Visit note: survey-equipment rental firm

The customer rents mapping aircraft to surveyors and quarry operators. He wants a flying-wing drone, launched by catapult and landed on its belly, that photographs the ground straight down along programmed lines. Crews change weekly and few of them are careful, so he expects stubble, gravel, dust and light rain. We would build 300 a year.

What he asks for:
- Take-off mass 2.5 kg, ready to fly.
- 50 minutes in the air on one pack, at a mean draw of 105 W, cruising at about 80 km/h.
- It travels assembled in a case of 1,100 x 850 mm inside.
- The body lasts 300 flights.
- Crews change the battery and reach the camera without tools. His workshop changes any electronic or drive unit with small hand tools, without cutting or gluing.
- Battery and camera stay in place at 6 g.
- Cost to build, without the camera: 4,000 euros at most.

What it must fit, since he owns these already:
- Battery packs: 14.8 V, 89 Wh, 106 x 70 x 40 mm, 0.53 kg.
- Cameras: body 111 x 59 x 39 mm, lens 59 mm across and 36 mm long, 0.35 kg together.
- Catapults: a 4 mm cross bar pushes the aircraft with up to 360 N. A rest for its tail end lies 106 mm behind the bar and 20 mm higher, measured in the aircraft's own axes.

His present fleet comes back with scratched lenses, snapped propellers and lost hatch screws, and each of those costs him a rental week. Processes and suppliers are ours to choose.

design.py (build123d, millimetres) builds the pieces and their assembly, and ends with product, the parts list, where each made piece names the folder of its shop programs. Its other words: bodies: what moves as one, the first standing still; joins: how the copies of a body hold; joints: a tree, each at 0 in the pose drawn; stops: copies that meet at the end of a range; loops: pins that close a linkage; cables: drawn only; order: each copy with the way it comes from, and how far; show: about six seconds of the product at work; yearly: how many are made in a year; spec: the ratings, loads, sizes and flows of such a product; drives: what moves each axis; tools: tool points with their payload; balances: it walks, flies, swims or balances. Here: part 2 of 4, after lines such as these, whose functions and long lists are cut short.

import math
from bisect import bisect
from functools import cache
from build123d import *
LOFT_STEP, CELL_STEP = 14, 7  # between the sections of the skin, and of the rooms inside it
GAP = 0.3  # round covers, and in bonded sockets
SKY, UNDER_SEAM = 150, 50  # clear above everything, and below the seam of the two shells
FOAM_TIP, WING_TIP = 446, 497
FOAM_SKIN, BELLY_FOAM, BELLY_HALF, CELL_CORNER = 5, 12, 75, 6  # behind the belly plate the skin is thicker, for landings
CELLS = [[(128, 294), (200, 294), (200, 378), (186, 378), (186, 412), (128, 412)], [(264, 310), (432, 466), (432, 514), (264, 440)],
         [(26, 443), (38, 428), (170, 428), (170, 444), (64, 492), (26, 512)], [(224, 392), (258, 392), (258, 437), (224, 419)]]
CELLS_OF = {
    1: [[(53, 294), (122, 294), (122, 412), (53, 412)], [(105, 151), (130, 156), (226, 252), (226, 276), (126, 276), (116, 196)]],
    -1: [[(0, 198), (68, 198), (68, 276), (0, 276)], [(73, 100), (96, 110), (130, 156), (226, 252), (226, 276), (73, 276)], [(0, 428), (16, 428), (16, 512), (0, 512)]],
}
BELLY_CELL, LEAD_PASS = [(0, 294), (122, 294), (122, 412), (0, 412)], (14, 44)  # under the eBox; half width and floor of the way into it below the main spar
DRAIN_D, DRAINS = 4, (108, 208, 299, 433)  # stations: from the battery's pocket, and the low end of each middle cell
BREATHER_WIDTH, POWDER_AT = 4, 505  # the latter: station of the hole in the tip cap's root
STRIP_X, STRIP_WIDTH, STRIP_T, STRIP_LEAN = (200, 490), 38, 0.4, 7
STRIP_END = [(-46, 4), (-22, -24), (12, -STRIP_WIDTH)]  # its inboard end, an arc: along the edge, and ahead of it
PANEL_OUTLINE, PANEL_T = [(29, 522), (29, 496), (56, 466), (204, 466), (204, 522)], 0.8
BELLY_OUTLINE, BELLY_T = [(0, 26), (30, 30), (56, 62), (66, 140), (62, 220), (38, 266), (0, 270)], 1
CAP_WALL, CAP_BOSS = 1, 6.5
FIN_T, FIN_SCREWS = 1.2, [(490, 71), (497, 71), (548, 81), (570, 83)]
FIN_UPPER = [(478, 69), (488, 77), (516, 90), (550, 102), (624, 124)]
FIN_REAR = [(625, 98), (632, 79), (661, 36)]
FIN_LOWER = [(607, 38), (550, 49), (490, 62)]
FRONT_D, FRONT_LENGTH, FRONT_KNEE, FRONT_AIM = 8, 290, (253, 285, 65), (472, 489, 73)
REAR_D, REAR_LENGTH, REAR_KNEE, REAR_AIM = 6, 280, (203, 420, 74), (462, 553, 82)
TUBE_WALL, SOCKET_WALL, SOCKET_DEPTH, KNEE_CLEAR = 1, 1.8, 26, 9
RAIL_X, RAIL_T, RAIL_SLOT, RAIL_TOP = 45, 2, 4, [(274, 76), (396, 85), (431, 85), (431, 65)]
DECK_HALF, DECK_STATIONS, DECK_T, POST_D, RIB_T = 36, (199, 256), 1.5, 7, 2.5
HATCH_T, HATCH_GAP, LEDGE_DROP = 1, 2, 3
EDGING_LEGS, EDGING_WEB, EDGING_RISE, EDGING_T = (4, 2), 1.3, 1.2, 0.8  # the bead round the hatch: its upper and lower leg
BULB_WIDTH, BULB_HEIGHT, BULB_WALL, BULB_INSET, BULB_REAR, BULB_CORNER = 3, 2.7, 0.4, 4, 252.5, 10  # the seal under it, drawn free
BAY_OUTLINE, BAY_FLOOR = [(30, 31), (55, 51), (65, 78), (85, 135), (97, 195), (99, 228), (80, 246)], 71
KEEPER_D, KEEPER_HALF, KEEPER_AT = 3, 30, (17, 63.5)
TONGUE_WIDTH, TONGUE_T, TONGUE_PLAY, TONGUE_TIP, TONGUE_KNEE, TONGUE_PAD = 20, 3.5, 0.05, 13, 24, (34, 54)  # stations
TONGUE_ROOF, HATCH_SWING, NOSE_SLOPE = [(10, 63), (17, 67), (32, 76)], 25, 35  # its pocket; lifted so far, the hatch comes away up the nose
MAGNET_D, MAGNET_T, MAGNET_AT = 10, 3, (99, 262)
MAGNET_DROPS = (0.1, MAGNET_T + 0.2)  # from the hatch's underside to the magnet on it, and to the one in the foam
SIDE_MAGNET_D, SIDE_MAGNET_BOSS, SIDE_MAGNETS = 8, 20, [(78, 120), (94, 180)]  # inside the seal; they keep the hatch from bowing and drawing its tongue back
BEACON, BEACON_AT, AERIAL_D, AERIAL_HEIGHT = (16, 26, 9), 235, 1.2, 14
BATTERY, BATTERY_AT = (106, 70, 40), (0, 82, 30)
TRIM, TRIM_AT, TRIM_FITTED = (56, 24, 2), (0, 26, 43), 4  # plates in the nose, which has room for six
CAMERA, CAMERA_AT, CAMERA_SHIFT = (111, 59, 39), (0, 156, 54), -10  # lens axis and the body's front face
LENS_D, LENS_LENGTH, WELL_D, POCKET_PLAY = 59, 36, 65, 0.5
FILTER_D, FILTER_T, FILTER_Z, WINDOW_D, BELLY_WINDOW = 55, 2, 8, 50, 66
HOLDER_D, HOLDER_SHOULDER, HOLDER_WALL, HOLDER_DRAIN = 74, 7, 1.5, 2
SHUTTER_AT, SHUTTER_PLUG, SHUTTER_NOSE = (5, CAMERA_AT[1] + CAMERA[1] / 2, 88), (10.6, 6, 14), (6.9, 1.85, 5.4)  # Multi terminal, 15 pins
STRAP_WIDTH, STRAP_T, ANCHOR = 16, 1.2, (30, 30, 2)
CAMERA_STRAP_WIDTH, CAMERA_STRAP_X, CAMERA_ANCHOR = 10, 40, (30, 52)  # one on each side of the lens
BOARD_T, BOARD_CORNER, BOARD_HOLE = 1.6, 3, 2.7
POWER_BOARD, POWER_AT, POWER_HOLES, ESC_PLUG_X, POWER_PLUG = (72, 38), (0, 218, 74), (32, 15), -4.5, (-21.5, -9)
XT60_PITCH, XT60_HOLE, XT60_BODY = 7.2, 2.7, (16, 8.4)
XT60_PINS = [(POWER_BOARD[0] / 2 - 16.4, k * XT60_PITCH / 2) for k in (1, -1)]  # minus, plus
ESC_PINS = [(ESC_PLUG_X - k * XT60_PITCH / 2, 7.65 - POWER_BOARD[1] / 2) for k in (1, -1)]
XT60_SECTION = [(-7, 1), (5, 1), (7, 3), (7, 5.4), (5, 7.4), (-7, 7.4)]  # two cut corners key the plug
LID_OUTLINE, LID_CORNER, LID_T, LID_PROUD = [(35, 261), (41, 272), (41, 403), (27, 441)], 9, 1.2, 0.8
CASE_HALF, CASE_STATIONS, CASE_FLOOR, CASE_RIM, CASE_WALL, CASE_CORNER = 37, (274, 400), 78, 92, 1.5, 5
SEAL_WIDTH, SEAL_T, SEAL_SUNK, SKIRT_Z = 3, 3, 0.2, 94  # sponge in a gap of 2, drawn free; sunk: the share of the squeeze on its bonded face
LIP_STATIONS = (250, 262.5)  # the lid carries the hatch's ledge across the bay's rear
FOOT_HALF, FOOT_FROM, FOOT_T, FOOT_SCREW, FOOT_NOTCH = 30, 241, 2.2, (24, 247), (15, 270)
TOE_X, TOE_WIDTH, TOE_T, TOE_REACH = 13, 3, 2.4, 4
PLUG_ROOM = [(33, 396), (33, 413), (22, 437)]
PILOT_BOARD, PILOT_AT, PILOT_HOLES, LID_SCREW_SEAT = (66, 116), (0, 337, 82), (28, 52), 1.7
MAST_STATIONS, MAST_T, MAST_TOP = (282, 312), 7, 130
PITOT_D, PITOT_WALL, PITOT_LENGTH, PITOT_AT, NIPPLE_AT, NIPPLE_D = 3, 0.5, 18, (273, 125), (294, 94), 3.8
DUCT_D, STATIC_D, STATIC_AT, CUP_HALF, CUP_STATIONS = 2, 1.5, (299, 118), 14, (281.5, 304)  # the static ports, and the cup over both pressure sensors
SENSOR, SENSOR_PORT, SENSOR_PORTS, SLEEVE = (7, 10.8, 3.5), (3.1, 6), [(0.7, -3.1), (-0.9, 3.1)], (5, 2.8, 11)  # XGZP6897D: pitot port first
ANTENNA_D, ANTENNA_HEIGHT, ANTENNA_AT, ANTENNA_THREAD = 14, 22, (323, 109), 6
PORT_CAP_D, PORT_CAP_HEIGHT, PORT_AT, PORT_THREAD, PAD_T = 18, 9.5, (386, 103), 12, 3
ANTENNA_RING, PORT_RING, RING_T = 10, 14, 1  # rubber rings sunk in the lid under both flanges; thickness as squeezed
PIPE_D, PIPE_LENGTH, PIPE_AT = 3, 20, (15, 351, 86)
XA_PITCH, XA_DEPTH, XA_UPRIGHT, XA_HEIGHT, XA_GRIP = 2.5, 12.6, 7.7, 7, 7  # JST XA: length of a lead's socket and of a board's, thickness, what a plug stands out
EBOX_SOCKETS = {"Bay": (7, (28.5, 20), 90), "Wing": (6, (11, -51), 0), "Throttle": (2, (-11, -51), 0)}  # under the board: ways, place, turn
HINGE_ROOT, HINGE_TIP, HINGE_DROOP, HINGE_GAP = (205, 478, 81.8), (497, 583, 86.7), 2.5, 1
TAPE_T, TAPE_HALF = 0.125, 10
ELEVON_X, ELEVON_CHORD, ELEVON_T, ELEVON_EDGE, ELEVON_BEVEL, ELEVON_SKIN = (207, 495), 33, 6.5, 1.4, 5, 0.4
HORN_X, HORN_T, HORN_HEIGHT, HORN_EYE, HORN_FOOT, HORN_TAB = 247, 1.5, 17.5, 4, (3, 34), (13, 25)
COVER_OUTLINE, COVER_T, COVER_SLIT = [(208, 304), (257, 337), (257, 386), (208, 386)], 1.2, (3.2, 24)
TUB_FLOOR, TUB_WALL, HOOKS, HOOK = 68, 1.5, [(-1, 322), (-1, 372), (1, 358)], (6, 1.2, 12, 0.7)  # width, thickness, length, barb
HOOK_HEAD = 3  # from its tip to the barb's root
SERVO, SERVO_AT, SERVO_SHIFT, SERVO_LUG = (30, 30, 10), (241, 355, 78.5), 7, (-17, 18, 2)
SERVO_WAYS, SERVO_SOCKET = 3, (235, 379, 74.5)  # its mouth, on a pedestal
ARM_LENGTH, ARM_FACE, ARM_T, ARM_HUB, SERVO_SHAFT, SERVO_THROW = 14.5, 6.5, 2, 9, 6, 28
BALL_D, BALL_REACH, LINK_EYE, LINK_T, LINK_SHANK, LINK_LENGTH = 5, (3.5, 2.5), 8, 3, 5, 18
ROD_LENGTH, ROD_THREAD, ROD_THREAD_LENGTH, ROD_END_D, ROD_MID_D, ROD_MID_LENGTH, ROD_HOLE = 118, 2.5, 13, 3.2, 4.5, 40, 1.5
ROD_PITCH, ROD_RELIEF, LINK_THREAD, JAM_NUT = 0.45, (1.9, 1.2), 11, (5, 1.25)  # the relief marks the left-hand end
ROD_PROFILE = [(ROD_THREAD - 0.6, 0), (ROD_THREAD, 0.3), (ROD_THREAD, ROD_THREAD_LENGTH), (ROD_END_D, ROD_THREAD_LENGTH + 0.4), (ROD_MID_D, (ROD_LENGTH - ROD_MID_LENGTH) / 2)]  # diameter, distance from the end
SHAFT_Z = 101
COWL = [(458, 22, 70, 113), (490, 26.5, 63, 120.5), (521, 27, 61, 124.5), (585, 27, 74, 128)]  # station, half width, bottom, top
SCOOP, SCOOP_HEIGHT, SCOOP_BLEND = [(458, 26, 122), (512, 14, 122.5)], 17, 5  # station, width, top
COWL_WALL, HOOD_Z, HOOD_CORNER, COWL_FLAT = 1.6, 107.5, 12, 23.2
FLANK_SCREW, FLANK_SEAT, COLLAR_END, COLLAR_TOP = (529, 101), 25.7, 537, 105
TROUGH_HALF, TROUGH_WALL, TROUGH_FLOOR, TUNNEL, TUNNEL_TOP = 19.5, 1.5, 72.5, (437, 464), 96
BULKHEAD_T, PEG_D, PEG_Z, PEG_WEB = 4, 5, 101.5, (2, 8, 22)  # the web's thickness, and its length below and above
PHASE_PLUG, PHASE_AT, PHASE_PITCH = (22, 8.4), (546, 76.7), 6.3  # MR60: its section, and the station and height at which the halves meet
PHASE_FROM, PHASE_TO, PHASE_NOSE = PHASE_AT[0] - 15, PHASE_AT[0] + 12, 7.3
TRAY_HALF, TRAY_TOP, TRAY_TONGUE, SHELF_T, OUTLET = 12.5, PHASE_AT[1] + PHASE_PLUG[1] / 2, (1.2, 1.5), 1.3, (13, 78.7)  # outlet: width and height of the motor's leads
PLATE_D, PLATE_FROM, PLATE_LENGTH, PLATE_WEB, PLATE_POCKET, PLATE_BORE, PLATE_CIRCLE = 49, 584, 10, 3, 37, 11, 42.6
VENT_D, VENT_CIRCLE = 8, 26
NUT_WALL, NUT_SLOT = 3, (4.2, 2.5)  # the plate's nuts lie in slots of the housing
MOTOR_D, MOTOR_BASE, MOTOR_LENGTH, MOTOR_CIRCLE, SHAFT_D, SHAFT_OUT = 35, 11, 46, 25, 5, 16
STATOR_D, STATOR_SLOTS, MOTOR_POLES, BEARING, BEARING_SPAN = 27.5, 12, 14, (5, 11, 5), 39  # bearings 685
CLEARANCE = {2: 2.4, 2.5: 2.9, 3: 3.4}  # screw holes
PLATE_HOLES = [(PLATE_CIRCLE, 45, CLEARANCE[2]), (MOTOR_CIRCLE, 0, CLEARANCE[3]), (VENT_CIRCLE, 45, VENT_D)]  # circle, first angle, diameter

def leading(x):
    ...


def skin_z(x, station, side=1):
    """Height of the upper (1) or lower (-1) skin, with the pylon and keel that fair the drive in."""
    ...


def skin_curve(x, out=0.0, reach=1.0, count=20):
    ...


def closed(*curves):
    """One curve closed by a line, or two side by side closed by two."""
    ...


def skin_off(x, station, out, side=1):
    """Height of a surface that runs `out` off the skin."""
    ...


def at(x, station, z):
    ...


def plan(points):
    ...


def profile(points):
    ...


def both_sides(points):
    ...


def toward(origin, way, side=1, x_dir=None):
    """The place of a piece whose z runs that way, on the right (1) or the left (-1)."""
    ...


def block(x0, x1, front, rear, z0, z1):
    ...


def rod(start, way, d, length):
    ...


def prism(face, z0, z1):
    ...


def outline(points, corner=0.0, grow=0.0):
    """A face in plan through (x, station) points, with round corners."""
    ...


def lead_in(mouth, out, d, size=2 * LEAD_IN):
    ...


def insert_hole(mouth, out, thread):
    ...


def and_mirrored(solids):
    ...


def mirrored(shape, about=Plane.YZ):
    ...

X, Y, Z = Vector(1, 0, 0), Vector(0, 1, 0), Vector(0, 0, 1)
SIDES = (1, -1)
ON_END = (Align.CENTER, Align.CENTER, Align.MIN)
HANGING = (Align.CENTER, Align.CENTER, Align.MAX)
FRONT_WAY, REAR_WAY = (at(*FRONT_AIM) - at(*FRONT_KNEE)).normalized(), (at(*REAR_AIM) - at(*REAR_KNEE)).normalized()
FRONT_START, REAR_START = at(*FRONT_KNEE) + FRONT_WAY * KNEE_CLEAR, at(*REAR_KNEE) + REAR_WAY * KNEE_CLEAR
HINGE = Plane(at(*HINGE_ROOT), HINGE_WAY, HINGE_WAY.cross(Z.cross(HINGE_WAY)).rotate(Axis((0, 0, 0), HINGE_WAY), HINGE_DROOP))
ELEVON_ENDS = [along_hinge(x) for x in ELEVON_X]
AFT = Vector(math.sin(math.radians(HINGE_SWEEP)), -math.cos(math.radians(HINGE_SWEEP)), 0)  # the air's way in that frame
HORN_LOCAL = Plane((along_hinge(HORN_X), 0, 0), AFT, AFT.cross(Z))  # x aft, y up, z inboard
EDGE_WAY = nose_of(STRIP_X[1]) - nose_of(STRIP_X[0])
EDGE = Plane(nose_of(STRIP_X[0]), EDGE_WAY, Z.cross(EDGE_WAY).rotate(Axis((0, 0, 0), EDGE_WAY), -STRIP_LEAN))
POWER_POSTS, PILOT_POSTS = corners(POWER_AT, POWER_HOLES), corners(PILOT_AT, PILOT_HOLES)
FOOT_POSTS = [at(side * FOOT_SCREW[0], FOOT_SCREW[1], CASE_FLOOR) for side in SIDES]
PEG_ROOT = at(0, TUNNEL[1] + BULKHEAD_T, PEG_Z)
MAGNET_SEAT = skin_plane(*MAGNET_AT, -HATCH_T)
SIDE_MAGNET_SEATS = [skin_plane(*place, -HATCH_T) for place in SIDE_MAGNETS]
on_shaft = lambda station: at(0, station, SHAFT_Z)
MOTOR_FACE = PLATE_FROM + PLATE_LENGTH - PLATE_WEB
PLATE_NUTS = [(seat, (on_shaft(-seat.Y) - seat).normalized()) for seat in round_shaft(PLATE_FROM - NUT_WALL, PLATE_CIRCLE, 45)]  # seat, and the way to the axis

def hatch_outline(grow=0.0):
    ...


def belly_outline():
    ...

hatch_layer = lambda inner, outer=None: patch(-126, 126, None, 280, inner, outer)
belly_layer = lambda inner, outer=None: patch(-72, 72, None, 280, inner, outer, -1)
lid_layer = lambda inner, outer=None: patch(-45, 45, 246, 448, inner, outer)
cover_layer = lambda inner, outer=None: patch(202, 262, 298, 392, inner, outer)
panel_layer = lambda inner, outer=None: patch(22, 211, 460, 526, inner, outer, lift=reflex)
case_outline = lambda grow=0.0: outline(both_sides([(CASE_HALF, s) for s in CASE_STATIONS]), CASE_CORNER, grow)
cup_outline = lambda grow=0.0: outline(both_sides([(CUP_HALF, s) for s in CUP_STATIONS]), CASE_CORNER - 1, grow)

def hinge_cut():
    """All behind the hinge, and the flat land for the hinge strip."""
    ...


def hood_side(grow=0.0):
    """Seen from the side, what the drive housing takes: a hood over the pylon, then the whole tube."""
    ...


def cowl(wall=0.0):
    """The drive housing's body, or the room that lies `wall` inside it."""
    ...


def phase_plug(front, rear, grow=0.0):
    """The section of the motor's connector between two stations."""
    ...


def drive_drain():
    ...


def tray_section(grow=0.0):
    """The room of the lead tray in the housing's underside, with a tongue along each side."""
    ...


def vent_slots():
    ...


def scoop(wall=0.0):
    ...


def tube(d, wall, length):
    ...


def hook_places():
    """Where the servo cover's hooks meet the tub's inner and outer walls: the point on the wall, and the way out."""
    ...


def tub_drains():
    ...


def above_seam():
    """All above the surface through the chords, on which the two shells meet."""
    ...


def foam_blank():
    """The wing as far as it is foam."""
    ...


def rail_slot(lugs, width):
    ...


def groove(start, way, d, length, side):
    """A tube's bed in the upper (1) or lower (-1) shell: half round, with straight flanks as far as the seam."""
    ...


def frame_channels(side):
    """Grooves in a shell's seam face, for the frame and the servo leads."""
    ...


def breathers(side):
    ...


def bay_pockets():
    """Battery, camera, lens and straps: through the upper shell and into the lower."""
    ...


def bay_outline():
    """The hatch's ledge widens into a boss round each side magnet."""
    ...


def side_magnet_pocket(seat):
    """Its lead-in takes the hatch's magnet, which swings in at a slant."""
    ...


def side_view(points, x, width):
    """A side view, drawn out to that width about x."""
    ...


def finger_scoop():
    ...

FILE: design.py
@cache
def shell_hollows(side):
    """What is sunk into a shell from its outside, and what from its seam face."""
    inside = [*(room for cell in (*CELLS, *CELLS_OF[side]) for room in foam_cell(cell)), *frame_channels(side), *breathers(side)]
    if side < 0:
        half, floor = LEAD_PASS
        inside += [
            *foam_cell(BELLY_CELL, BELLY_FOAM), *bay_pockets(), *and_mirrored([rail_slot(True, RAIL_T + GAP), *tub_drains()]),  # close at the lugs, so that the bond seals them
            block(-half, half, DECK_STATIONS[1], BELLY_CELL[0][1] + 1, floor, SKY), *(rod(at(0, station, -9), Z, DRAIN_D, 9 + TUB_FLOOR) for station in DRAINS),
            block(-TRIM[0] / 2 - 1, TRIM[0] / 2 + 1, TRIM_AT[1] - TRIM[1] / 2 - POCKET_PLAY, BATTERY_AT[1], TRIM_AT[2], SKY),
        ]
        return [rod(at(*CAMERA_AT[:2], -9), Z, HOLDER_D + GAP, 9 + HOLDER_SHOULDER)], inside
    tongue = TONGUE_WIDTH + 2
    outside = [
        hatch_layer(-LEDGE_DROP) & prism(hatch_outline(HATCH_GAP), 0, SKY - 1), prism(bay_outline(), BAY_FLOOR, SKY), *bay_pockets(), finger_scoop(),
        block(-tongue / 2, tongue / 2, TONGUE_ROOF[-1][0], BATTERY_AT[1], UNDER_SEAM, SKY),
        *and_mirrored([rod(MAGNET_SEAT.origin - MAGNET_SEAT.z_dir * (MAGNET_DROPS[1] + MAGNET_T), MAGNET_SEAT.z_dir, MAGNET_D + GAP, 12)]),
        *and_mirrored([side_magnet_pocket(seat) for seat in SIDE_MAGNET_SEATS]),
        block(-DECK_HALF - 1, DECK_HALF + 1, CAMERA_AT[1], BAY_OUTLINE[-1][1] - 0.5, UNDER_SEAM, SKY),
        lid_layer(LID_PROUD - LID_T) & prism(outline(both_sides(LID_OUTLINE), LID_CORNER, GAP), 0, SKY - 1),
        prism(outline(both_sides([(CASE_HALF, CASE_STATIONS[0] - TOE_REACH), (CASE_HALF, CASE_STATIONS[1])]), CASE_CORNER, GAP), CASE_FLOOR, SKY),
        prism(case_outline(1 - CASE_CORNER), UNDER_SEAM, SKY), prism(outline(both_sides(PLUG_ROOM)), UNDER_SEAM, SKY),
        block(-FOOT_HALF - 1, FOOT_HALF + 1, FOOT_FROM - 2, CASE_STATIONS[0] + 6, UNDER_SEAM, SKY),
        hood_side(GAP), block(-TROUGH_HALF, TROUGH_HALF, TUNNEL[1], COWL[2][0] + 2, UNDER_SEAM, SKY),
    ]
    inside += [  # open toward the seam: over the deck, the hatch's tongue and its keeper, which pulls against solid foam
        block(-DECK_HALF - 1, DECK_HALF + 1, BAY_OUTLINE[-1][1] - 1, DECK_STATIONS[1] + GAP, UNDER_SEAM, BAY_FLOOR + GAP),
        side_view([(TONGUE_ROOF[0][0], UNDER_SEAM), *TONGUE_ROOF, (TONGUE_ROOF[-1][0], UNDER_SEAM)], 0, tongue),
        groove(at(-KEEPER_HALF - GAP, *KEEPER_AT), X, KEEPER_D, 2 * (KEEPER_HALF + GAP), side),
    ]
    return outside, inside


def foam_cell(cell, middle=FOAM_SKIN):
    """The room inside the foam's skin over that outline; one that starts on the centre line runs to both sides. middle: the skin there."""
    points = both_sides(cell[1:-1]) if cell[0][0] == 0 else cell
    x0, x1 = min(x for x, _ in points) - 4, max(x for x, _ in points) + 4
    last = lambda side: max(s for x, s in points if side * (x - (x0 + x1) / 2) > 0) + 4
    def section(t):
        x, rear = x0 + (x1 - x0) * t, last(-1) + (last(1) - last(-1)) * t
        stations = [leading(x) + 14 + (rear - leading(x) - 14) * (k / 12) ** 1.3 for k in range(13)]
        skin = {1: FOAM_SKIN, -1: FOAM_SKIN + (middle - FOAM_SKIN) * math.exp(-(x / BELLY_HALF) ** 4)}
        return closed(*(Edge.make_spline([at(x, s, skin_off(x, s, -skin[side], side)) for s in stations], parameters=list(range(13))) for side in SIDES))
    count = round((x1 - x0) / CELL_STEP)
    room = (Solid.make_loft([section(k / count) for k in range(count + 1)]) & prism(outline(points, CELL_CORNER), -9, SKY)).solids()
    return room if cell[0][0] == 0 else and_mirrored(room)


def wing_shell(side):
    """Expanded polypropylene bead foam."""
    outside, inside = shell_hollows(side)
    with BuildPart() as part:
        add(foam_blank())
        add(above_seam(), mode=Mode.INTERSECT if side > 0 else Mode.SUBTRACT)
        add([*outside, *inside], mode=Mode.SUBTRACT)
    return part.part


def make_upper_shell():
    return wing_shell(1)


def make_lower_shell():
    return wing_shell(-1)


# ---------------------------------------------------------------- skins and tips
def edge_layer(inner, outer=None):
    """A layer round the leading edge, or with no outer surface all within the inner, in the edge's frame."""
    outs = (inner,) if outer is None else (inner, outer)
    return EDGE.to_local_coords(Solid.make_loft([closed(*(skin_curve(x, out, 0.85) for out in outs)) for x in range(STRIP_X[0] - 6 * LOFT_STEP, STRIP_X[1] + 30, LOFT_STEP)]))


@cache
def make_right_edge_strip():
    with BuildPart() as part:
        add(edge_layer(0, STRIP_T))
        with BuildSketch(Plane.XZ):
            with BuildLine():
                ThreePointArc(STRIP_END)
                Polyline(STRIP_END[2], (EDGE_WAY.length, -STRIP_WIDTH), (EDGE_WAY.length, STRIP_END[0][1]), STRIP_END[0])
            make_face()
        extrude(amount=SKY, both=True, mode=Mode.INTERSECT)
    return part.part


def make_left_edge_strip():
    return mirrored(make_right_edge_strip())


@cache
def panel_outline():
    with BuildSketch() as sketch:
        Polygon(*plan(PANEL_OUTLINE), align=None)
        fillet([sketch.vertices().sort_by_distance((*corner, 0))[0] for corner in plan(PANEL_OUTLINE[1:3])], 25)
    return sketch.face()


@cache
def make_right_trailing_panel():
    """The fixed panel inboard of the elevon, which runs up the pylon."""
    with BuildPart() as part:
        add(panel_layer(0, PANEL_T))
        add(prism(panel_outline(), 0, SKY), mode=Mode.INTERSECT)
    return part.part


def make_left_trailing_panel():
    return mirrored(make_right_trailing_panel())


BELLY_HOLES = [(CAMERA_AT[1], BELLY_WINDOW), *((station, DRAIN_D) for station in DRAINS if station < BELLY_OUTLINE[-1][1])]


def make_belly_plate():
    with BuildPart() as part:
        add(belly_layer(0, BELLY_T))
        add(prism(belly_outline(), -10, BAY_FLOOR), mode=Mode.INTERSECT)
        add([rod(at(0, station, -9), Z, d, SKY) for station, d in BELLY_HOLES], mode=Mode.SUBTRACT)
    return part.part


@cache
def make_right_tip_cap():
    """The tip rib: a hollow box on the ends of the outer spars, with the fin's inserts."""
    length = lambda x0, x1, out, reach: Solid.make_loft([closed(skin_curve(x, out, reach)) for x in (x0, x1)], ruled=True)
    rear_end = REAR_START + REAR_WAY * REAR_LENGTH
    with BuildPart() as part:
        add(length(FOAM_TIP, WING_TIP, 0, 1))
        add(hinge_cut(), mode=Mode.SUBTRACT)
        with BuildPart(mode=Mode.SUBTRACT):
            add(length(FOAM_TIP + CAP_WALL, WING_TIP - CAP_WALL, -CAP_WALL, 0.75))
            add(hinge_cut().moved(Location((HINGE.y_dir - HINGE.z_dir) * 1.2 * CAP_WALL)), mode=Mode.SUBTRACT)
            add(rod(FRONT_START, FRONT_WAY, FRONT_D + 2 * SOCKET_WALL, FRONT_LENGTH + 2), mode=Mode.SUBTRACT)
            for station, z in FIN_SCREWS:
                add(block(WING_TIP - CAP_BOSS, WING_TIP, station - 3.6, station + 3.6, 0, SKY), mode=Mode.SUBTRACT)
        add(rod(FRONT_START, FRONT_WAY, FRONT_D + GAP, FRONT_LENGTH + 0.5), mode=Mode.SUBTRACT)
        with Locations(toward(rear_end + REAR_WAY, FRONT_WAY, x_dir=Z.cross(FRONT_WAY))):  # the rear spar's way as the cap goes on
            with Locations((-2.5, 0, 1)):
                Box(REAR_D + 8, REAR_D + 1, 30, align=HANGING, mode=Mode.SUBTRACT)
        add(rod(at(FOAM_TIP, POWDER_AT, (skin_z(FOAM_TIP, POWDER_AT) + skin_z(FOAM_TIP, POWDER_AT, -1)) / 2), X, 9, 2), mode=Mode.SUBTRACT)  # lets the powder out, and the cap breathe
        add([insert_hole(at(WING_TIP, *screw), X, 2) for screw in FIN_SCREWS], mode=Mode.SUBTRACT)
    return part.part


def make_left_tip_cap():
    return mirrored(make_right_tip_cap())


def make_tip_fin():
    upper, rear, lower = profile(FIN_UPPER), profile(FIN_REAR), profile(FIN_LOWER)
    with BuildPart() as part:
        with BuildSketch() as sketch:
            with BuildLine():
                Line(upper[0], upper[1])
                ThreePointArc(upper[1:4])
                Polyline(upper[3], upper[4], rear[0])
                RadiusArc(rear[0], rear[1], 40)
                Polyline(rear[1], rear[2], (rear[2][0] + 3, rear[2][1] - 4), lower[0])
                ThreePointArc(lower)
                Line(lower[2], upper[0])
            make_face()
            fillet([sketch.vertices().sort_by_distance((*corner, 0))[0] for corner in (upper[0], upper[4], rear[2])], 1.5)
            with Locations(profile(FIN_SCREWS)):
                Circle(CLEARANCE[2] / 2, mode=Mode.SUBTRACT)
        extrude(amount=FIN_T / 2, both=True)
    return part.part


# ---------------------------------------------------------------- elevons and their linkage
ELEVON_BELLY = -HINGE_GAP - ELEVON_BEVEL  # where it is thickest
elevon_under = lambda y: -TAPE_T - ELEVON_EDGE - (ELEVON_T - ELEVON_EDGE) * (ELEVON_CHORD + y) / (ELEVON_CHORD + ELEVON_BELLY)
ELEVON_TAPER = math.degrees(math.atan2(ELEVON_T - ELEVON_EDGE, ELEVON_CHORD + ELEVON_BELLY))
CORE_TOP, LOWER_SKIN_T = -TAPE_T - ELEVON_SKIN, ELEVON_SKIN / math.cos(math.radians(ELEVON_TAPER))
ELEVON_SECTION = [(-HINGE_GAP, CORE_TOP), (-ELEVON_CHORD, CORE_TOP), *((y, elevon_under(y) + LOWER_SKIN_T) for y in (-ELEVON_CHORD, ELEVON_BELLY)), (-HINGE_GAP, CORE_TOP - 0.6)]
ELEVON_SKINS = [HINGE.offset(-TAPE_T - ELEVON_SKIN / 2), Plane(HINGE.location * Pos(0, 0, elevon_under(0) + LOWER_SKIN_T / 2) * Rot(-ELEVON_TAPER, 0, 0))]
HORN_SLOT = HORN_T + 0.1


def between_ends(front, rear, stretch=1.0):
    """The elevon's length between two lines of the hinge's frame, its ends along the air's way."""
    return Face(Wire.make_polygon([(ELEVON_ENDS[i] + y * AFT.X / AFT.Y, y * stretch, 0) for i, y in ((0, rear), (1, rear), (1, front), (0, front))]))


def horn_slot(stretch=1.0):
    front, rear = (Vector(HORN_LOCAL.origin.X + AFT.X * u, AFT.Y * u * stretch) for u in HORN_TAB)
    with BuildSketch() as sketch:
        SlotCenterPoint((front + rear) / 2, rear, HORN_SLOT)
    return sketch.face()


@cache
def make_right_elevon():
    """Its foam core; a skin is bonded on above and below."""
    with BuildPart() as part:
        with BuildSketch(Plane.YZ.offset(-10)):
            Polygon(*ELEVON_SECTION, align=None)
        extrude(amount=ELEVON_ENDS[1] + 30)
        add(prism(between_ends(0, -2 * ELEVON_CHORD), -10, 10), mode=Mode.INTERSECT)
        add(prism(horn_slot(), -10, 0), mode=Mode.SUBTRACT)
    return part.part


def elevon_skin(front, stretch=1.0):
    with BuildPart() as part:
        with BuildSketch():
            add(between_ends(front, -ELEVON_CHORD, stretch))
            add(horn_slot(stretch), mode=Mode.SUBTRACT)
        extrude(amount=ELEVON_SKIN / 2, both=True)
    return part.part


def make_upper_elevon_skin():
    return elevon_skin(-HINGE_GAP)


def make_lower_elevon_skin():
    return elevon_skin(ELEVON_BELLY, LOWER_SKIN_T / ELEVON_SKIN)


def make_left_elevon():
    return mirrored(make_right_elevon())


def make_hinge_strip():
    with BuildPart() as part:
        with BuildSketch():
            add(between_ends(TAPE_HALF, -TAPE_HALF))
        extrude(amount=TAPE_T / 2, both=True)
    return part.part


def make_horn():
    """Its tab is bonded through both skins of the elevon."""
    (heel, tail), (front, rear) = HORN_FOOT, HORN_TAB
    on_eye = lambda angle: (HORN_EYE * math.cos(math.radians(angle)), HORN_HEIGHT + HORN_EYE * math.sin(math.radians(angle)))
    with BuildPart() as part:
        with BuildSketch():
            with BuildLine():
                Polyline(on_eye(200), (heel, 0), (front, 0), (front, elevon_under(front * AFT.Y)), (rear, elevon_under(rear * AFT.Y)), (rear, -TAPE_T), (tail, -TAPE_T), (tail, 0.6), on_eye(57))
                ThreePointArc(on_eye(57), on_eye(130), on_eye(200))
            make_face()
            with Locations((0, HORN_HEIGHT)):
                Circle(1.1, mode=Mode.SUBTRACT)
        extrude(amount=HORN_T / 2, both=True)
    return part.part


def make_pushrod():
    """A turnbuckle: the thread at +z is left-handed."""
    with BuildPart() as part:
        with BuildSketch(Plane.XZ):
            half = [(0, ROD_LENGTH / 2), *((d / 2, ROD_LENGTH / 2 - z) for d, z in ROD_PROFILE)]
            Polygon(*half, *((r, -z) for r, z in reversed(half)), align=None)
            with Locations((ROD_RELIEF[0] / 2, ROD_LENGTH / 2 - ROD_THREAD_LENGTH)):
                Rectangle(ROD_THREAD, ROD_RELIEF[1], align=Align.MIN, mode=Mode.SUBTRACT)
        revolve(axis=Axis.Z)
        Cylinder(ROD_HOLE / 2, 2 * ROD_MID_D, rotation=(0, 90, 0), mode=Mode.SUBTRACT)
    return part.part


def make_ball_link():
    with BuildPart() as part:
        Cylinder(LINK_EYE / 2, LINK_T)
        with BuildSketch(Plane.XY):
            Polygon((2, 0), (LINK_LENGTH, 0), (LINK_LENGTH, LINK_SHANK / 2 - 0.2), (7, LINK_SHANK / 2), (2, LINK_T / 2 - 0.2), align=None)
        revolve(axis=Axis.X)
        Sphere(BALL_D / 2 + 0.03, mode=Mode.SUBTRACT)
        add(rod((LINK_LENGTH, 0, 0), -X, ROD_THREAD, LINK_THREAD), mode=Mode.SUBTRACT)
    return part.part


def make_link_ball():
    with BuildPart() as part:
        Sphere(BALL_D / 2)
        add(rod((0, 0, -BALL_REACH[0]), Z, 3.1, sum(BALL_REACH)))
        add(rod((0, 0, -BALL_REACH[0]), Z, 4.4, 0.6))
        Cylinder(1.03, 10, mode=Mode.SUBTRACT)
    return part.part


def make_servo_case():
    """Its shaft runs along x."""
    with BuildPart() as part:
        with Locations((-SERVO[0] / 2, SERVO_SHIFT, 0)):
            Box(*SERVO)
        fillet(part.edges().filter_by(Axis.X), 1)
        with BuildSketch(Plane.XY.offset(-SERVO_LUG[2] / 2)):
            with Locations((SERVO_LUG[0], SERVO_SHIFT)):
                SlotCenterToCenter(2 * SERVO_LUG[1], 7, rotation=90)
                with GridLocations(0, 2 * SERVO_LUG[1], 1, 2):
                    Circle(CLEARANCE[2] / 2, mode=Mode.SUBTRACT)
        extrude(amount=SERVO_LUG[2])
        add(rod((0, 0, 0), -X, SERVO_SHAFT + 0.06, 10), mode=Mode.SUBTRACT)
    return part.part


def make_servo_arm():
    with BuildPart() as part:
        with BuildSketch(Plane.YZ.offset(ARM_FACE)):
            Polygon((ARM_HUB / 2 - 0.2, 0), (3.2, ARM_LENGTH), (-3.2, ARM_LENGTH), (0.2 - ARM_HUB / 2, 0), align=None)
            with Locations((0, ARM_LENGTH)):
                Circle(3.2)
                Circle(1.1, mode=Mode.SUBTRACT)
        extrude(amount=-ARM_T)
        add(rod((0.1, 0, 0), X, ARM_HUB, ARM_FACE - 0.1))
        add(rod((-9.9, 0, 0), X, SERVO_SHAFT, 11))
        add(rod((ARM_FACE, 0, 0), X, 5, 1.6))  # the head of its screw
    return part.part


@cache
def make_right_servo_cover():
    """Its barbs have a ramp each way, so that it can be pulled off by the slit."""
    width, thick, length, barb = HOOK
    with BuildPart() as part:
        for point, way in hook_places():
            with BuildSketch(Plane(point - way * 0.1, way, way.cross(Z))):
                Polygon((0, 1), (-thick, 1), (-thick, -length), (-0.2, -length), (barb + 0.1, 1.8 - length), (barb + 0.1, HOOK_HEAD - barb - length), (0, HOOK_HEAD + 0.1 - length), align=None)
            extrude(amount=width / 2, both=True)
        add(cover_layer(-COVER_T / 2), mode=Mode.SUBTRACT)
        add(cover_layer(-COVER_T, 0) & prism(outline(COVER_OUTLINE, 3, -GAP), 0, SKY))
        with BuildSketch(Plane(at(*SERVO_AT) + X * (ARM_FACE - ARM_T / 2))):
            RectangleRounded(*COVER_SLIT, 1)
        extrude(amount=ARM_LENGTH, mode=Mode.SUBTRACT)
    return part.part


def make_left_servo_cover():
    return mirrored(make_right_servo_cover())


# ---------------------------------------------------------------- hatch and bay
def make_hatch():
    with BuildPart() as part:
        add(hatch_layer(-HATCH_T, 0))
        add(prism(hatch_outline(), 0, SKY), mode=Mode.INTERSECT)
        add(rod(at(0, BEACON_AT, 0), Z, 3, SKY), mode=Mode.SUBTRACT)  # for the beacon's aerial
    return part.part


def along_hatch(line, section, step=3.5):
    """A profile laid once round that closed line in plan, with its butt joint at the rear. section(point) draws it; point(u, v) lies u outward and v off the skin."""
    start, count = line.param_at_point(line.distance_to_with_closest_points(at(0, 2 * BULB_REAR, 0))[1]), round(line.length / step)
    place = lambda t: line @ ((start + t) % 1)
    sections, turn = [], math.copysign(1, (place(0.01) - place(0)).X)
    for t in (2e-5 + (1 - 4e-5) * k / count for k in range(count + 1)):
        centre, out = place(t), (place(t + 1e-3) - place(t - 1e-3)).cross(Z * turn).normalized()
        sections.append(section(lambda u, v: (p := centre + out * u) + Z * skin_off(p.X, -p.Y, v)))
    return Solid.make_loft(sections)


def make_hatch_edging():
    (upper, lower), under = EDGING_LEGS, -HATCH_T - EDGING_T
    def section(point):
        corners = [(EDGING_WEB, 0), (EDGING_WEB, under), (-lower, under), (-lower, -HATCH_T), (0, -HATCH_T), (0, 0), (-upper, 0)]
        bead = Edge.make_three_point_arc(point(-upper, 0), point((EDGING_WEB - upper) / 2, EDGING_RISE), point(EDGING_WEB, 0))
        return Wire([bead, *(Edge.make_line(point(*a), point(*b)) for a, b in zip(corners, corners[1:]))])
    with BuildPart() as part:
        add(along_hatch(hatch_outline().outer_wire(), section))
    return part.part


def make_hatch_seal():
    """A hollow D, bonded under the hatch all round the bay."""
    with BuildSketch() as bay:
        add(hatch_outline(-BULB_INSET))
        split(bisect_by=Plane.XZ.offset(BULB_REAR), keep=Keep.BOTTOM)
        fillet(bay.vertices().group_by(Axis.Y)[0], BULB_CORNER)
    def bulb(wall):
        half, back, middle = BULB_WIDTH / 2 - wall, -HATCH_T - wall, -HATCH_T - BULB_HEIGHT + BULB_WIDTH / 2
        corners = [(half, middle), (half, back), (-half, back), (-half, middle)]
        return lambda point: Wire([Edge.make_three_point_arc(point(-half, middle), point(0, middle - half), point(half, middle)),
                                   *(Edge.make_line(point(*a), point(*b)) for a, b in zip(corners, corners[1:]))])
    with BuildPart() as part:
        add(along_hatch(bay.face().outer_wire(), bulb(0)))
        add(along_hatch(bay.face().outer_wire(), bulb(BULB_WALL)), mode=Mode.SUBTRACT)
    return part.part


def make_hatch_tongue():
    """Its toe lies under the keeper, ahead of the hatch's front edge: it swings clear as the hatch's rear is lifted."""
    top, (front, rear) = KEEPER_AT[1] - KEEPER_D / 2 - TONGUE_PLAY, TONGUE_PAD
    rise, sole = front - TONGUE_KNEE, top - TONGUE_T
    points = [(TONGUE_TIP, top - 1), (TONGUE_TIP + 2, top), (TONGUE_KNEE, top), (front, top + rise), (front, SKY - 9), (rear, SKY - 9), (rear, skin_z(0, rear) - 4),
              (front + TONGUE_T + 1, top + rise - 1), (TONGUE_KNEE + 2, sole), (TONGUE_TIP + 2, sole), (TONGUE_TIP, sole + 1.5)]
    with BuildPart() as part:
        add(side_view(points, 0, TONGUE_WIDTH))
        add(hatch_layer(-HATCH_T), mode=Mode.SUBTRACT)
    return part.part


def make_keeper():
    return tube(KEEPER_D, 0, 2 * KEEPER_HALF)


def make_magnet():
    return tube(MAGNET_D, 0, MAGNET_T)


def make_side_magnet():
    return tube(SIDE_MAGNET_D, 0, MAGNET_T)


def make_beacon():
    with BuildPart() as part:
        Box(*BEACON, align=HANGING)
        fillet(part.edges().filter_by(Axis.Z), 3)
        Cylinder(AERIAL_D / 2, AERIAL_HEIGHT, align=ON_END)
    return part.part


def make_battery():
    with BuildPart() as part:
        Box(*BATTERY, align=ON_END)
        fillet(part.edges(), 3)
    return part.part


def make_camera():
    """It looks down; its origin is the middle of the lens mount."""
    with BuildPart() as part:
        with Locations((CAMERA_SHIFT, 0, 0)):
            Box(*CAMERA, align=ON_END)
        fillet(part.edges(), 3)
        with Locations((CAMERA_SHIFT + 12, 0, CAMERA[2])):  # the screen
            Box(70, 42, 0.6, align=HANGING, mode=Mode.SUBTRACT)
        with Locations(toward(at(*SHUTTER_AT) - at(*CAMERA_AT), Y, x_dir=X)):
            Box(*SHUTTER_NOSE[:2], SHUTTER_NOSE[2] + 0.2, align=ON_END, mode=Mode.SUBTRACT)
        with BuildSketch(Plane.XZ):
            r = LENS_D / 2
            Polygon((0, 0), (r - 1, 0), (r - 1, -9), (r - 4, -9), (r - 4, -16), (r, -16), (r, -26), (r - 3, -26), (r - 3, -LENS_LENGTH), (r - 7, -LENS_LENGTH), (r - 16, 5 - LENS_LENGTH), (0, 3 - LENS_LENGTH), align=None)
        revolve(axis=Axis.Z)
    return part.part


def make_shutter_plug():
    with BuildPart() as part:
        Box(*SHUTTER_PLUG, align=HANGING)
        fillet(part.edges().filter_by(Axis.Z), 2)
        Box(SHUTTER_NOSE[0] + 0.04, SHUTTER_NOSE[1] + 0.04, SHUTTER_NOSE[2], align=ON_END)
    return part.part


def strap(size, width):
    with BuildPart() as part:
        with BuildSketch(Plane.YZ):
            with Locations((0, (size[2] - ANCHOR[2]) / 2)):
                RectangleRounded(size[1] + 2 * STRAP_T, size[2] + ANCHOR[2] + 2 * STRAP_T, 3 + STRAP_T)
                RectangleRounded(size[1], size[2] + ANCHOR[2], 3, mode=Mode.SUBTRACT)
        extrude(amount=width / 2, both=True)
    return part.part


def make_battery_strap():
    return strap(BATTERY, STRAP_WIDTH)


def make_camera_strap():
    return strap(CAMERA, CAMERA_STRAP_WIDTH)


def make_strap_anchor():
    with BuildPart() as part:
        with BuildSketch():
            RectangleRounded(*ANCHOR[:2], 3)
        extrude(amount=ANCHOR[2] / 2, both=True)
    return part.part


def make_camera_anchor():
    """Its origin is on the lens's axis."""
    with BuildPart() as part:
        with BuildSketch() as sketch:
            with Locations((CAMERA_STRAP_X, 0)):
                RectangleRounded(*CAMERA_ANCHOR, 3)
            Circle(WELL_D / 2 + POCKET_PLAY, mode=Mode.SUBTRACT)
        extrude(amount=ANCHOR[2] / 2, both=True)
    return part.part


def make_trim_plate():
    with BuildPart() as part:
        with BuildSketch():
            RectangleRounded(*TRIM[:2], 3)
        extrude(amount=TRIM[2] / 2, both=True)
    return part.part

def make_filter_holder():
    """Its flange passes a landing's blow from the belly plate into the foam; the glass lies deep in it, and the moat round it drains the lens well."""
    seat, window, shoulder = (FILTER_D + 1) / 2, WINDOW_D / 2, FILTER_Z + FILTER_T
    wall, top, centre = seat + HOLDER_WALL, shoulder + HOLDER_WALL, at(*CAMERA_AT[:2], 0)
    with BuildPart() as part:
        with BuildSketch(Plane(centre, X, -Y)):
            Polygon((seat, -1), (HOLDER_D / 2, -1), (HOLDER_D / 2, HOLDER_SHOULDER), (wall, HOLDER_SHOULDER), (wall, top), (window, top), (window, shoulder), (seat, shoulder), align=None)
        revolve(axis=Axis(centre, Z))
        with Locations(centre):
            with PolarLocations((wall + WELL_D / 2) / 2, 4):
                Cylinder(HOLDER_DRAIN / 2, 2 * top, mode=Mode.SUBTRACT)
        add(belly_layer(0), mode=Mode.SUBTRACT)
    return part.part


def make_filter():
    return tube(FILTER_D, 0, FILTER_T)


def board(size, holes, pins):
    with BuildPart() as part:
        with BuildSketch():
            RectangleRounded(*size, BOARD_CORNER)
            with GridLocations(2 * holes[0], 2 * holes[1], 2, 2):
                Circle(BOARD_HOLE / 2, mode=Mode.SUBTRACT)
            for places, d in pins:
                with Locations(places):
                    Circle(d / 2, mode=Mode.SUBTRACT)
        extrude(amount=BOARD_T)
    return part.part


def make_power_board():
    return board(POWER_BOARD, POWER_HOLES, [(XT60_PINS + ESC_PINS, XT60_HOLE)])


def xt60_male(length):
    """Its mouth faces +x."""
    with BuildPart() as part:
        Box(length, *XT60_BODY, align=(Align.MAX, Align.CENTER, Align.MIN))
        with BuildSketch(Plane.YZ):
            Polygon(*XT60_SECTION, align=None)
        extrude(amount=-7.5, mode=Mode.SUBTRACT)
    return part.part


def xt60_female(length):
    with BuildPart() as part:
        with BuildSketch(Plane.YZ):
            Polygon(*XT60_SECTION, align=None)
            offset(amount=0.02, kind=Kind.INTERSECTION)
        extrude(amount=-7.3)
        Box(length, XT60_BODY[0] - 0.4, XT60_BODY[1], align=(Align.MIN, Align.CENTER, Align.MIN))
    return part.part


def make_battery_socket():
    return xt60_male(17)


def make_battery_plug():
    return xt60_female(13)


def make_controller_socket():
    return xt60_female(9.5)


def make_controller_plug():
    return xt60_male(16)


# ---------------------------------------------------------------- eBox
xa_width = lambda ways: (ways + 1) * XA_PITCH


def make_ebox_case():
    """Shut all round; the sockets stand out of its floor, where their latches are free to a finger once it is lifted."""
    front = CASE_STATIONS[0]
    with BuildPart() as part:
        add(prism(case_outline(), CASE_FLOOR, CASE_RIM))
        add(prism(case_outline(-CASE_WALL), CASE_FLOOR + CASE_WALL - GAP, CASE_RIM - CASE_WALL), mode=Mode.SUBTRACT)
        add(prism(case_outline(-SEAL_WIDTH), CASE_RIM - CASE_WALL, CASE_RIM), mode=Mode.SUBTRACT)
        add(prism(outline(both_sides([(FOOT_HALF, FOOT_FROM), (FOOT_HALF, front + 1)]), 0.5), CASE_FLOOR, CASE_FLOOR + FOOT_T))
        add(block(-FOOT_NOTCH[0], FOOT_NOTCH[0], FOOT_FROM, FOOT_NOTCH[1], CASE_FLOOR, SKY), mode=Mode.SUBTRACT)  # for the controller's plug and the leads
        with BuildSketch(Plane.YZ.offset(-FOOT_HALF + 0.5), Plane.YZ.offset(FOOT_HALF - 0.5 - CASE_WALL)):  # gussets
            Polygon(*profile([(FOOT_FROM + 2, CASE_FLOOR + 1), (front + 1, CASE_FLOOR + 1), (front + 1, CASE_RIM - 2)]), align=None)
        extrude(amount=CASE_WALL, dir=X)
        for post in FOOT_POSTS:
            add(rod(post, Z, CLEARANCE[2.5], FOOT_T), mode=Mode.SUBTRACT)
        for post in PILOT_POSTS:
            add(rod(post, -Z, POST_D + 1, post.Z - CASE_FLOOR))
            add([rod(post, -Z, CLEARANCE[2.5], 9), rod(post - Z * LID_SCREW_SEAT, -Z, 5.6, 9)], mode=Mode.SUBTRACT)
        for ways, place, turn in EBOX_SOCKETS.values():
            with Locations(Location(at(*PILOT_AT) + Vector(place), turn)):
                Box(xa_width(ways) + 2 * GAP, XA_HEIGHT + 2 * GAP, XA_UPRIGHT, align=HANGING, mode=Mode.SUBTRACT)
    return part.part


def gasket(shape):
    with BuildPart() as part:
        with BuildSketch():
            add(shape())
            add(shape(-SEAL_WIDTH), mode=Mode.SUBTRACT)
        extrude(amount=SEAL_T / 2, both=True)
    return part.part


def make_ebox_seal():
    return gasket(case_outline)


def make_static_seal():
    return gasket(cup_outline)


CUP_Z = PILOT_AT[2] + BOARD_T + SKIRT_Z - CASE_RIM


def make_ebox_lid():
    """Two toes at its rear slide under the tunnel's roof; then the two screws in the case's foot hold the box.

    A cup shuts the barometer and the airspeed sensor off from the box, so that they feel only the ports in the mast's flanks."""
    front, rear = MAST_STATIONS
    mouth, toe = TUNNEL[0] - GAP, TUNNEL_TOP - TROUGH_WALL - GAP
    with BuildPart() as mast:
        with BuildSketch(Plane.YZ):
            with BuildLine():
                Polyline(profile([(front + 7, MAST_TOP), (front, MAST_TOP), (front, HOOD_Z - 3), (rear, HOOD_Z - 3), (rear, MAST_TOP - (rear - front - 7))]))
                RadiusArc(*profile([(rear, MAST_TOP - (rear - front - 7)), (front + 7, MAST_TOP)]), rear - front - 7)
            make_face()
        extrude(amount=MAST_T / 2, both=True)
        fillet(mast.edges().filter_by(Plane.YZ).filter_by(lambda e: e.center().Z > HOOD_Z - 2.9), 2.5)
    with BuildPart() as part:
        add(prism(case_outline(), SKIRT_Z, SKY - 9))
        add(prism(case_outline(-SEAL_WIDTH), SKIRT_Z, SKIRT_Z + CASE_WALL), mode=Mode.SUBTRACT)
        add(prism(case_outline(-CASE_WALL), SKIRT_Z + CASE_WALL, SKY), mode=Mode.SUBTRACT)
        for post in PILOT_POSTS:
            add(rod(post + Z * BOARD_T, Z, POST_D - 0.5, 40))
        for side in SIDES:
            add(rod(at(side * PIPE_AT[0], PIPE_AT[1], PIPE_AT[2] + 10), Z, PIPE_D + 3, 20))
        add([prism(cup_outline(), CUP_Z, CUP_Z + CASE_WALL), prism(cup_outline(CASE_WALL - SEAL_WIDTH), CUP_Z, SKY - 9)])
        add(prism(cup_outline(-SEAL_WIDTH), CUP_Z, SKY), mode=Mode.SUBTRACT)
        with BuildSketch(*(Plane.YZ.offset(side * TOE_X) for side in SIDES)):
            Polygon(*profile([(CASE_STATIONS[1] - 1, SKIRT_Z + 1), (CASE_STATIONS[1] - 1, SKY - 9), (mouth, SKY - 9), (mouth, toe), (mouth + TOE_REACH - 1, toe), (mouth + TOE_REACH, toe - 1),
                              (mouth + TOE_REACH, toe - TOE_T), (mouth - 5, toe - TOE_T), (mouth - 12, SKIRT_Z + 1)]), align=None)
        extrude(amount=TOE_WIDTH / 2, both=True)
        add(lid_layer(-LEDGE_DROP - LID_T) & block(-FOOT_HALF - 1, FOOT_HALF + 1, LIP_STATIONS[0], LIP_STATIONS[1] + LID_T, 0, SKY - 9))
        add(lid_layer(-LEDGE_DROP) & block(-CASE_HALF, CASE_HALF, LIP_STATIONS[0] - 1, LIP_STATIONS[1], 0, SKY - 1), mode=Mode.SUBTRACT)
        add(lid_layer(LID_PROUD - LID_T / 2), mode=Mode.SUBTRACT)
        add(lid_layer(LID_PROUD - LID_T, LID_PROUD) & prism(outline(both_sides(LID_OUTLINE), LID_CORNER), 0, SKY))
        add(mast.part)
        add([rod(at(0, *NIPPLE_AT) + Z, Z, NIPPLE_D, 11), Solid.make_cone(NIPPLE_D / 2 - 0.2, NIPPLE_D / 2, 1, Plane(at(0, *NIPPLE_AT)))])
        for (station, z), d, thread, ring in ((ANTENNA_AT, ANTENNA_D + 3, ANTENNA_THREAD, ANTENNA_RING), (PORT_AT, PORT_CAP_D + 2, PORT_THREAD, PORT_RING)):
            add(rod(at(0, station, z), -Z, d, PAD_T))
            add([rod(at(0, station, z), -Z, thread + 0.4, PAD_T), rod(at(0, station, z - PAD_T), -Z, d - 1, 3)], mode=Mode.SUBTRACT)
            add(rod(at(0, station, z), -Z, ring, RING_T), mode=Mode.SUBTRACT)
        add([insert_hole(post + Z * BOARD_T, -Z, 2.5) for post in PILOT_POSTS], mode=Mode.SUBTRACT)
        add([rod(at(side * PIPE_AT[0], *PIPE_AT[1:]), Z, PIPE_D + 0.2, 40) for side in SIDES], mode=Mode.SUBTRACT)
        add([rod(at(0, *PITOT_AT), -Y, PITOT_D + 0.2, PITOT_LENGTH), rod(at(0, *PITOT_AT), -Y, DUCT_D + 0.2, NIPPLE_AT[0] - PITOT_AT[0] + 1.5),
             rod(at(0, *NIPPLE_AT), Z, DUCT_D, PITOT_AT[1] - NIPPLE_AT[1] + 0.4)], mode=Mode.SUBTRACT)
        add([rod(at(-MAST_T, *STATIC_AT), X, STATIC_D, 2 * MAST_T), rod(at(0, STATIC_AT[0], NIPPLE_AT[1]), Z, DUCT_D, STATIC_AT[1] - NIPPLE_AT[1] + DUCT_D)], mode=Mode.SUBTRACT)
    return part.part


def make_autopilot_board():
    return board(PILOT_BOARD, PILOT_HOLES, [])


def make_airspeed_sensor():
    with BuildPart() as part:
        Box(*SENSOR, align=ON_END)
        with Locations(*((*port, SENSOR[2]) for port in SENSOR_PORTS)):
            Cylinder(SENSOR_PORT[0] / 2, SENSOR_PORT[1], align=ON_END)
            Cylinder(0.6, SENSOR_PORT[1], align=ON_END, mode=Mode.SUBTRACT)
    return part.part


def make_pitot_sleeve():
    """As it is stretched over the lid's nipple; it takes the sensor's port as the board goes on."""
    outside, bore, length = SLEEVE
    with BuildPart() as part:
        add(tube(outside, (outside - bore) / 2, length))
        add(rod((0, 0, length), -Z, NIPPLE_D - GAP, length / 2), mode=Mode.SUBTRACT)
        add(lead_in((0, 0, 0), -Z, bore), mode=Mode.SUBTRACT)
    return part.part


def make_pitot_tube():
    return tube(PITOT_D, PITOT_WALL, PITOT_LENGTH)


def make_light_pipe():
    return tube(PIPE_D, 0, PIPE_LENGTH)


def make_antenna():
    with BuildPart() as part:
        Cylinder(ANTENNA_D / 2, ANTENNA_HEIGHT, align=ON_END)
        fillet(part.edges().sort_by(Axis.Z)[-1], 1.5)
        Cylinder(ANTENNA_D / 2 + 1, 1.5, align=ON_END)
        Cylinder(ANTENNA_THREAD / 2, 8, align=HANGING)
    return part.part


def make_antenna_ring():
    return tube(ANTENNA_RING, (ANTENNA_RING - ANTENNA_THREAD) / 2 - 0.1, RING_T)


def make_data_socket_ring():
    return tube(PORT_RING, (PORT_RING - PORT_THREAD) / 2 - 0.1, RING_T)


def make_data_socket():
    """M12 x 1 panel socket: the cap screws on above its flange, the nut below."""
    with BuildPart() as part:
        Cylinder(PORT_CAP_D / 2 - 1.5, 1, align=ON_END)
        add(rod((0, 0, -8), Z, PORT_THREAD, 13))
        add(rod((0, 0, 1), Z, 9, 4), mode=Mode.SUBTRACT)
    return part.part


def make_port_cap():
    with BuildPart() as part:
        add(rod((0, 0, 0.2), Z, PORT_CAP_D, PORT_CAP_HEIGHT - 0.7))
        chamfer(part.edges().sort_by(Axis.Z)[-1], 0.6)
        add(rod((0, 0, 0.2), Z, 5, PORT_CAP_HEIGHT + 2))
        add([rod((0, 0, 0), Z, PORT_THREAD, 5.3), rod((0, 0, 0), Z, PORT_CAP_D - 2.6, 1)], mode=Mode.SUBTRACT)
    return part.part


def xa_socket(ways, length=XA_UPRIGHT):
    """Its mouth faces +y; the plug's latch catches in the window."""
    with BuildPart() as part:
        Box(xa_width(ways), length, XA_HEIGHT, align=(Align.CENTER, Align.MAX, Align.MIN))
        add(block(-xa_width(ways) / 2 + 0.8, xa_width(ways) / 2 - 0.8, 0, 7, 0.8, XA_HEIGHT - 0.8), mode=Mode.SUBTRACT)
        add(block(-2.2, 2.2, 2, 5, 3, XA_HEIGHT), mode=Mode.SUBTRACT)
    return part.part


def xa_plug(ways):
    top = XA_HEIGHT - 0.85
    with BuildPart() as part:
        add(block(-xa_width(ways) / 2 + 0.85, xa_width(ways) / 2 - 0.85, -XA_GRIP, 6.9, 0.85, top))
        add(block(-2.3, 2.3, -XA_GRIP, 5.5, top - 1.6, top), mode=Mode.SUBTRACT)
        with BuildSketch(Plane.YZ):
            Polygon(*profile([(6, top), (4.2, top), (2.5, top + 0.5), (2.05, top + 0.5), (2.05, top), (-6, top), (-6, top - 0.7), (6, top - 0.7)]), align=None)
        extrude(amount=2, both=True)
    return part.part


def make_bay_socket():
    return xa_socket(EBOX_SOCKETS["Bay"][0])


def make_bay_plug():
    return xa_plug(EBOX_SOCKETS["Bay"][0])


def make_wing_socket():
    return xa_socket(EBOX_SOCKETS["Wing"][0])


def make_wing_plug():
    return xa_plug(EBOX_SOCKETS["Wing"][0])


def make_throttle_socket():
    return xa_socket(EBOX_SOCKETS["Throttle"][0])


def make_throttle_plug():
    return xa_plug(EBOX_SOCKETS["Throttle"][0])


def make_servo_socket():
    return xa_socket(SERVO_WAYS, XA_DEPTH)


def make_servo_plug():
    return xa_plug(SERVO_WAYS)


# ---------------------------------------------------------------- drive
def make_drive_housing():
    """As it slides onto the collar, its peg enters the seat's bulkhead and the motor's plug its socket. A shelf parts the motor's leads from its bell."""
    end, (web, below, above), root = COWL[-1][0], PEG_WEB, GAP - PEG_ROOT.Y
    shelf, base = TRAY_HALF + TRAY_TONGUE[0] + COWL_WALL, MOTOR_FACE - MOTOR_BASE
    with BuildPart() as part:
        add([cowl(), scoop()])
        fillet(part.edges(Select.NEW), SCOOP_BLEND)
        with BuildPart(mode=Mode.SUBTRACT):
            add([cowl(COWL_WALL), scoop(COWL_WALL)])
            for side in SIDES:  # flats that bear on the collar
                add(block(*sorted((side * COWL_FLAT, side * SKY)), COWL[2][0] - HOOD_CORNER, COLLAR_END + 2, 0, SKY), mode=Mode.SUBTRACT)
            add(block(-SKY, SKY, PLATE_FROM - 2, end, 0, SKY), mode=Mode.SUBTRACT)
            for boss, inward in PLATE_NUTS:
                add(rod(boss - inward - Y * NUT_WALL, Y, 8, NUT_WALL + NUT_SLOT[1] + 1.2), mode=Mode.SUBTRACT)
            add(block(-shelf, shelf, PHASE_AT[0], end, 0, TRAY_TOP + GAP + SHELF_T), mode=Mode.SUBTRACT)
        add(hood_side(), mode=Mode.INTERSECT)
        add([tray_section(GAP), drive_drain()], mode=Mode.SUBTRACT)
        with BuildSketch(Plane.YZ):
            roof = SCOOP[0][2] - COWL_WALL / 2
            Polygon(*profile([(root, PEG_Z), (root + below, PEG_Z), (root + above, roof), (root, roof)]), align=None)
        extrude(amount=web / 2, both=True)
        add([rod(at(0, root + below - 1, PEG_Z), Y, PEG_D, below + BULKHEAD_T - 2), Solid.make_cone(PEG_D / 2, PEG_D / 2 - 0.6, 1, Plane(at(0, root - BULKHEAD_T + 1, PEG_Z), z_dir=Y))])
        add([rod(on_shaft(PLATE_FROM), -Y, PLATE_D + GAP, 2), rod(on_shaft(PLATE_FROM), Y, MOTOR_D + 1.6, 3)], mode=Mode.SUBTRACT)
        add(block(-OUTLET[0] / 2 - 0.5, OUTLET[0] / 2 + 0.5, base - 0.5, PLATE_FROM, OUTLET[1], SHAFT_Z), mode=Mode.SUBTRACT)
        with BuildSketch(Plane(on_shaft(PLATE_FROM), X, -Y)):
            add(vent_slots())
        extrude(amount=-3, mode=Mode.SUBTRACT)
        for seat, inward in PLATE_NUTS:
            with BuildSketch(Plane(seat, inward, Y)):
                RegularPolygon(NUT_SLOT[0] / 2, 6, major_radius=False)
                Rectangle(NUT_SLOT[0], NUT_SLOT[0], align=(Align.MIN, Align.CENTER))
            extrude(amount=NUT_SLOT[1], mode=Mode.SUBTRACT)
            add(rod(seat - Y * NUT_WALL, Y, CLEARANCE[2], 2 * NUT_WALL + NUT_SLOT[1]), mode=Mode.SUBTRACT)
        for side in SIDES:
            with Locations(toward(at(FLANK_SEAT, *FLANK_SCREW), X, side)):
                CounterSinkHole(CLEARANCE[2.5] / 2, 2.8, 4, 90)
    return part.part


def make_lead_tray():
    """Takes the motor's plug, soldered to its leads on the bench, and slides into the housing with the motor; the plate shuts it in."""
    half = PHASE_PLUG[0] / 2
    with BuildPart() as part:
        add(cowl() & tray_section())
        add([phase_plug(PHASE_AT[0], PHASE_TO, 0.1), block(-half - 0.1, half + 0.1, PHASE_AT[0], PHASE_TO, PHASE_AT[1], SKY)], mode=Mode.SUBTRACT)
        add(cowl(COWL_WALL) & block(2 - half, half - 2, PHASE_TO, PLATE_FROM, 0, SHAFT_Z), mode=Mode.SUBTRACT)
    return part.part


def make_motor_plate():
    """z runs aft; four M3 on a 25 mm cross carry the motor."""
    with BuildPart() as part:
        Cylinder(PLATE_D / 2, PLATE_LENGTH, align=ON_END)
        chamfer(part.edges().sort_by(Axis.Z)[0], 0.3)
        fillet(part.edges().sort_by(Axis.Z)[-1], 1)
        Cylinder(PLATE_POCKET / 2, PLATE_LENGTH - PLATE_WEB, align=ON_END, mode=Mode.SUBTRACT)
        Hole(PLATE_BORE / 2)
        for circle, angle, d in PLATE_HOLES:
            with PolarLocations(circle / 2, 4, angle):
                Hole(d / 2)
        extrude(vent_slots(), amount=PLATE_LENGTH, dir=Z, mode=Mode.SUBTRACT)
    return part.part


def make_motor_stator():
    """z runs aft from the mounting face: base, bearing tube and wound stack."""
    bore, outside, width = BEARING
    with BuildPart() as part:
        Cylinder(MOTOR_D / 2, MOTOR_BASE, align=HANGING)
        with Locations((0, 0, -5)):
            Cylinder(MOTOR_D / 2 - 1.5, MOTOR_BASE, align=HANGING, mode=Mode.SUBTRACT)
        Cylinder(7.5, BEARING_SPAN, align=HANGING)
        with BuildSketch(Plane.XY.offset(-MOTOR_BASE - 2)):
            Circle(STATOR_D / 2)
            with PolarLocations(STATOR_D / 2 - 1.5, STATOR_SLOTS):
                Rectangle(6, 1.4, mode=Mode.SUBTRACT)
        extrude(amount=MOTOR_BASE + 4 - BEARING_SPAN)
        add(Solid.make_box(OUTLET[0], 8.2, 3.4, Plane((-OUTLET[0] / 2, OUTLET[1] - 2.2 - SHAFT_Z, -MOTOR_BASE))))  # the leads leave here
        with PolarLocations(MOTOR_CIRCLE / 2, 4):
            Cylinder(1.5, 5, align=HANGING, mode=Mode.SUBTRACT)
        with PolarLocations(VENT_CIRCLE / 2 - 1, 4, 45):
            Cylinder(VENT_D / 2 - 0.5, 5, align=HANGING, mode=Mode.SUBTRACT)
        add([rod((0, 0, 0), -Z, outside, width), rod((0, 0, -BEARING_SPAN), Z, outside, width), rod((0, 0, 0), -Z, outside - 1.6, BEARING_SPAN)], mode=Mode.SUBTRACT)
    return part.part
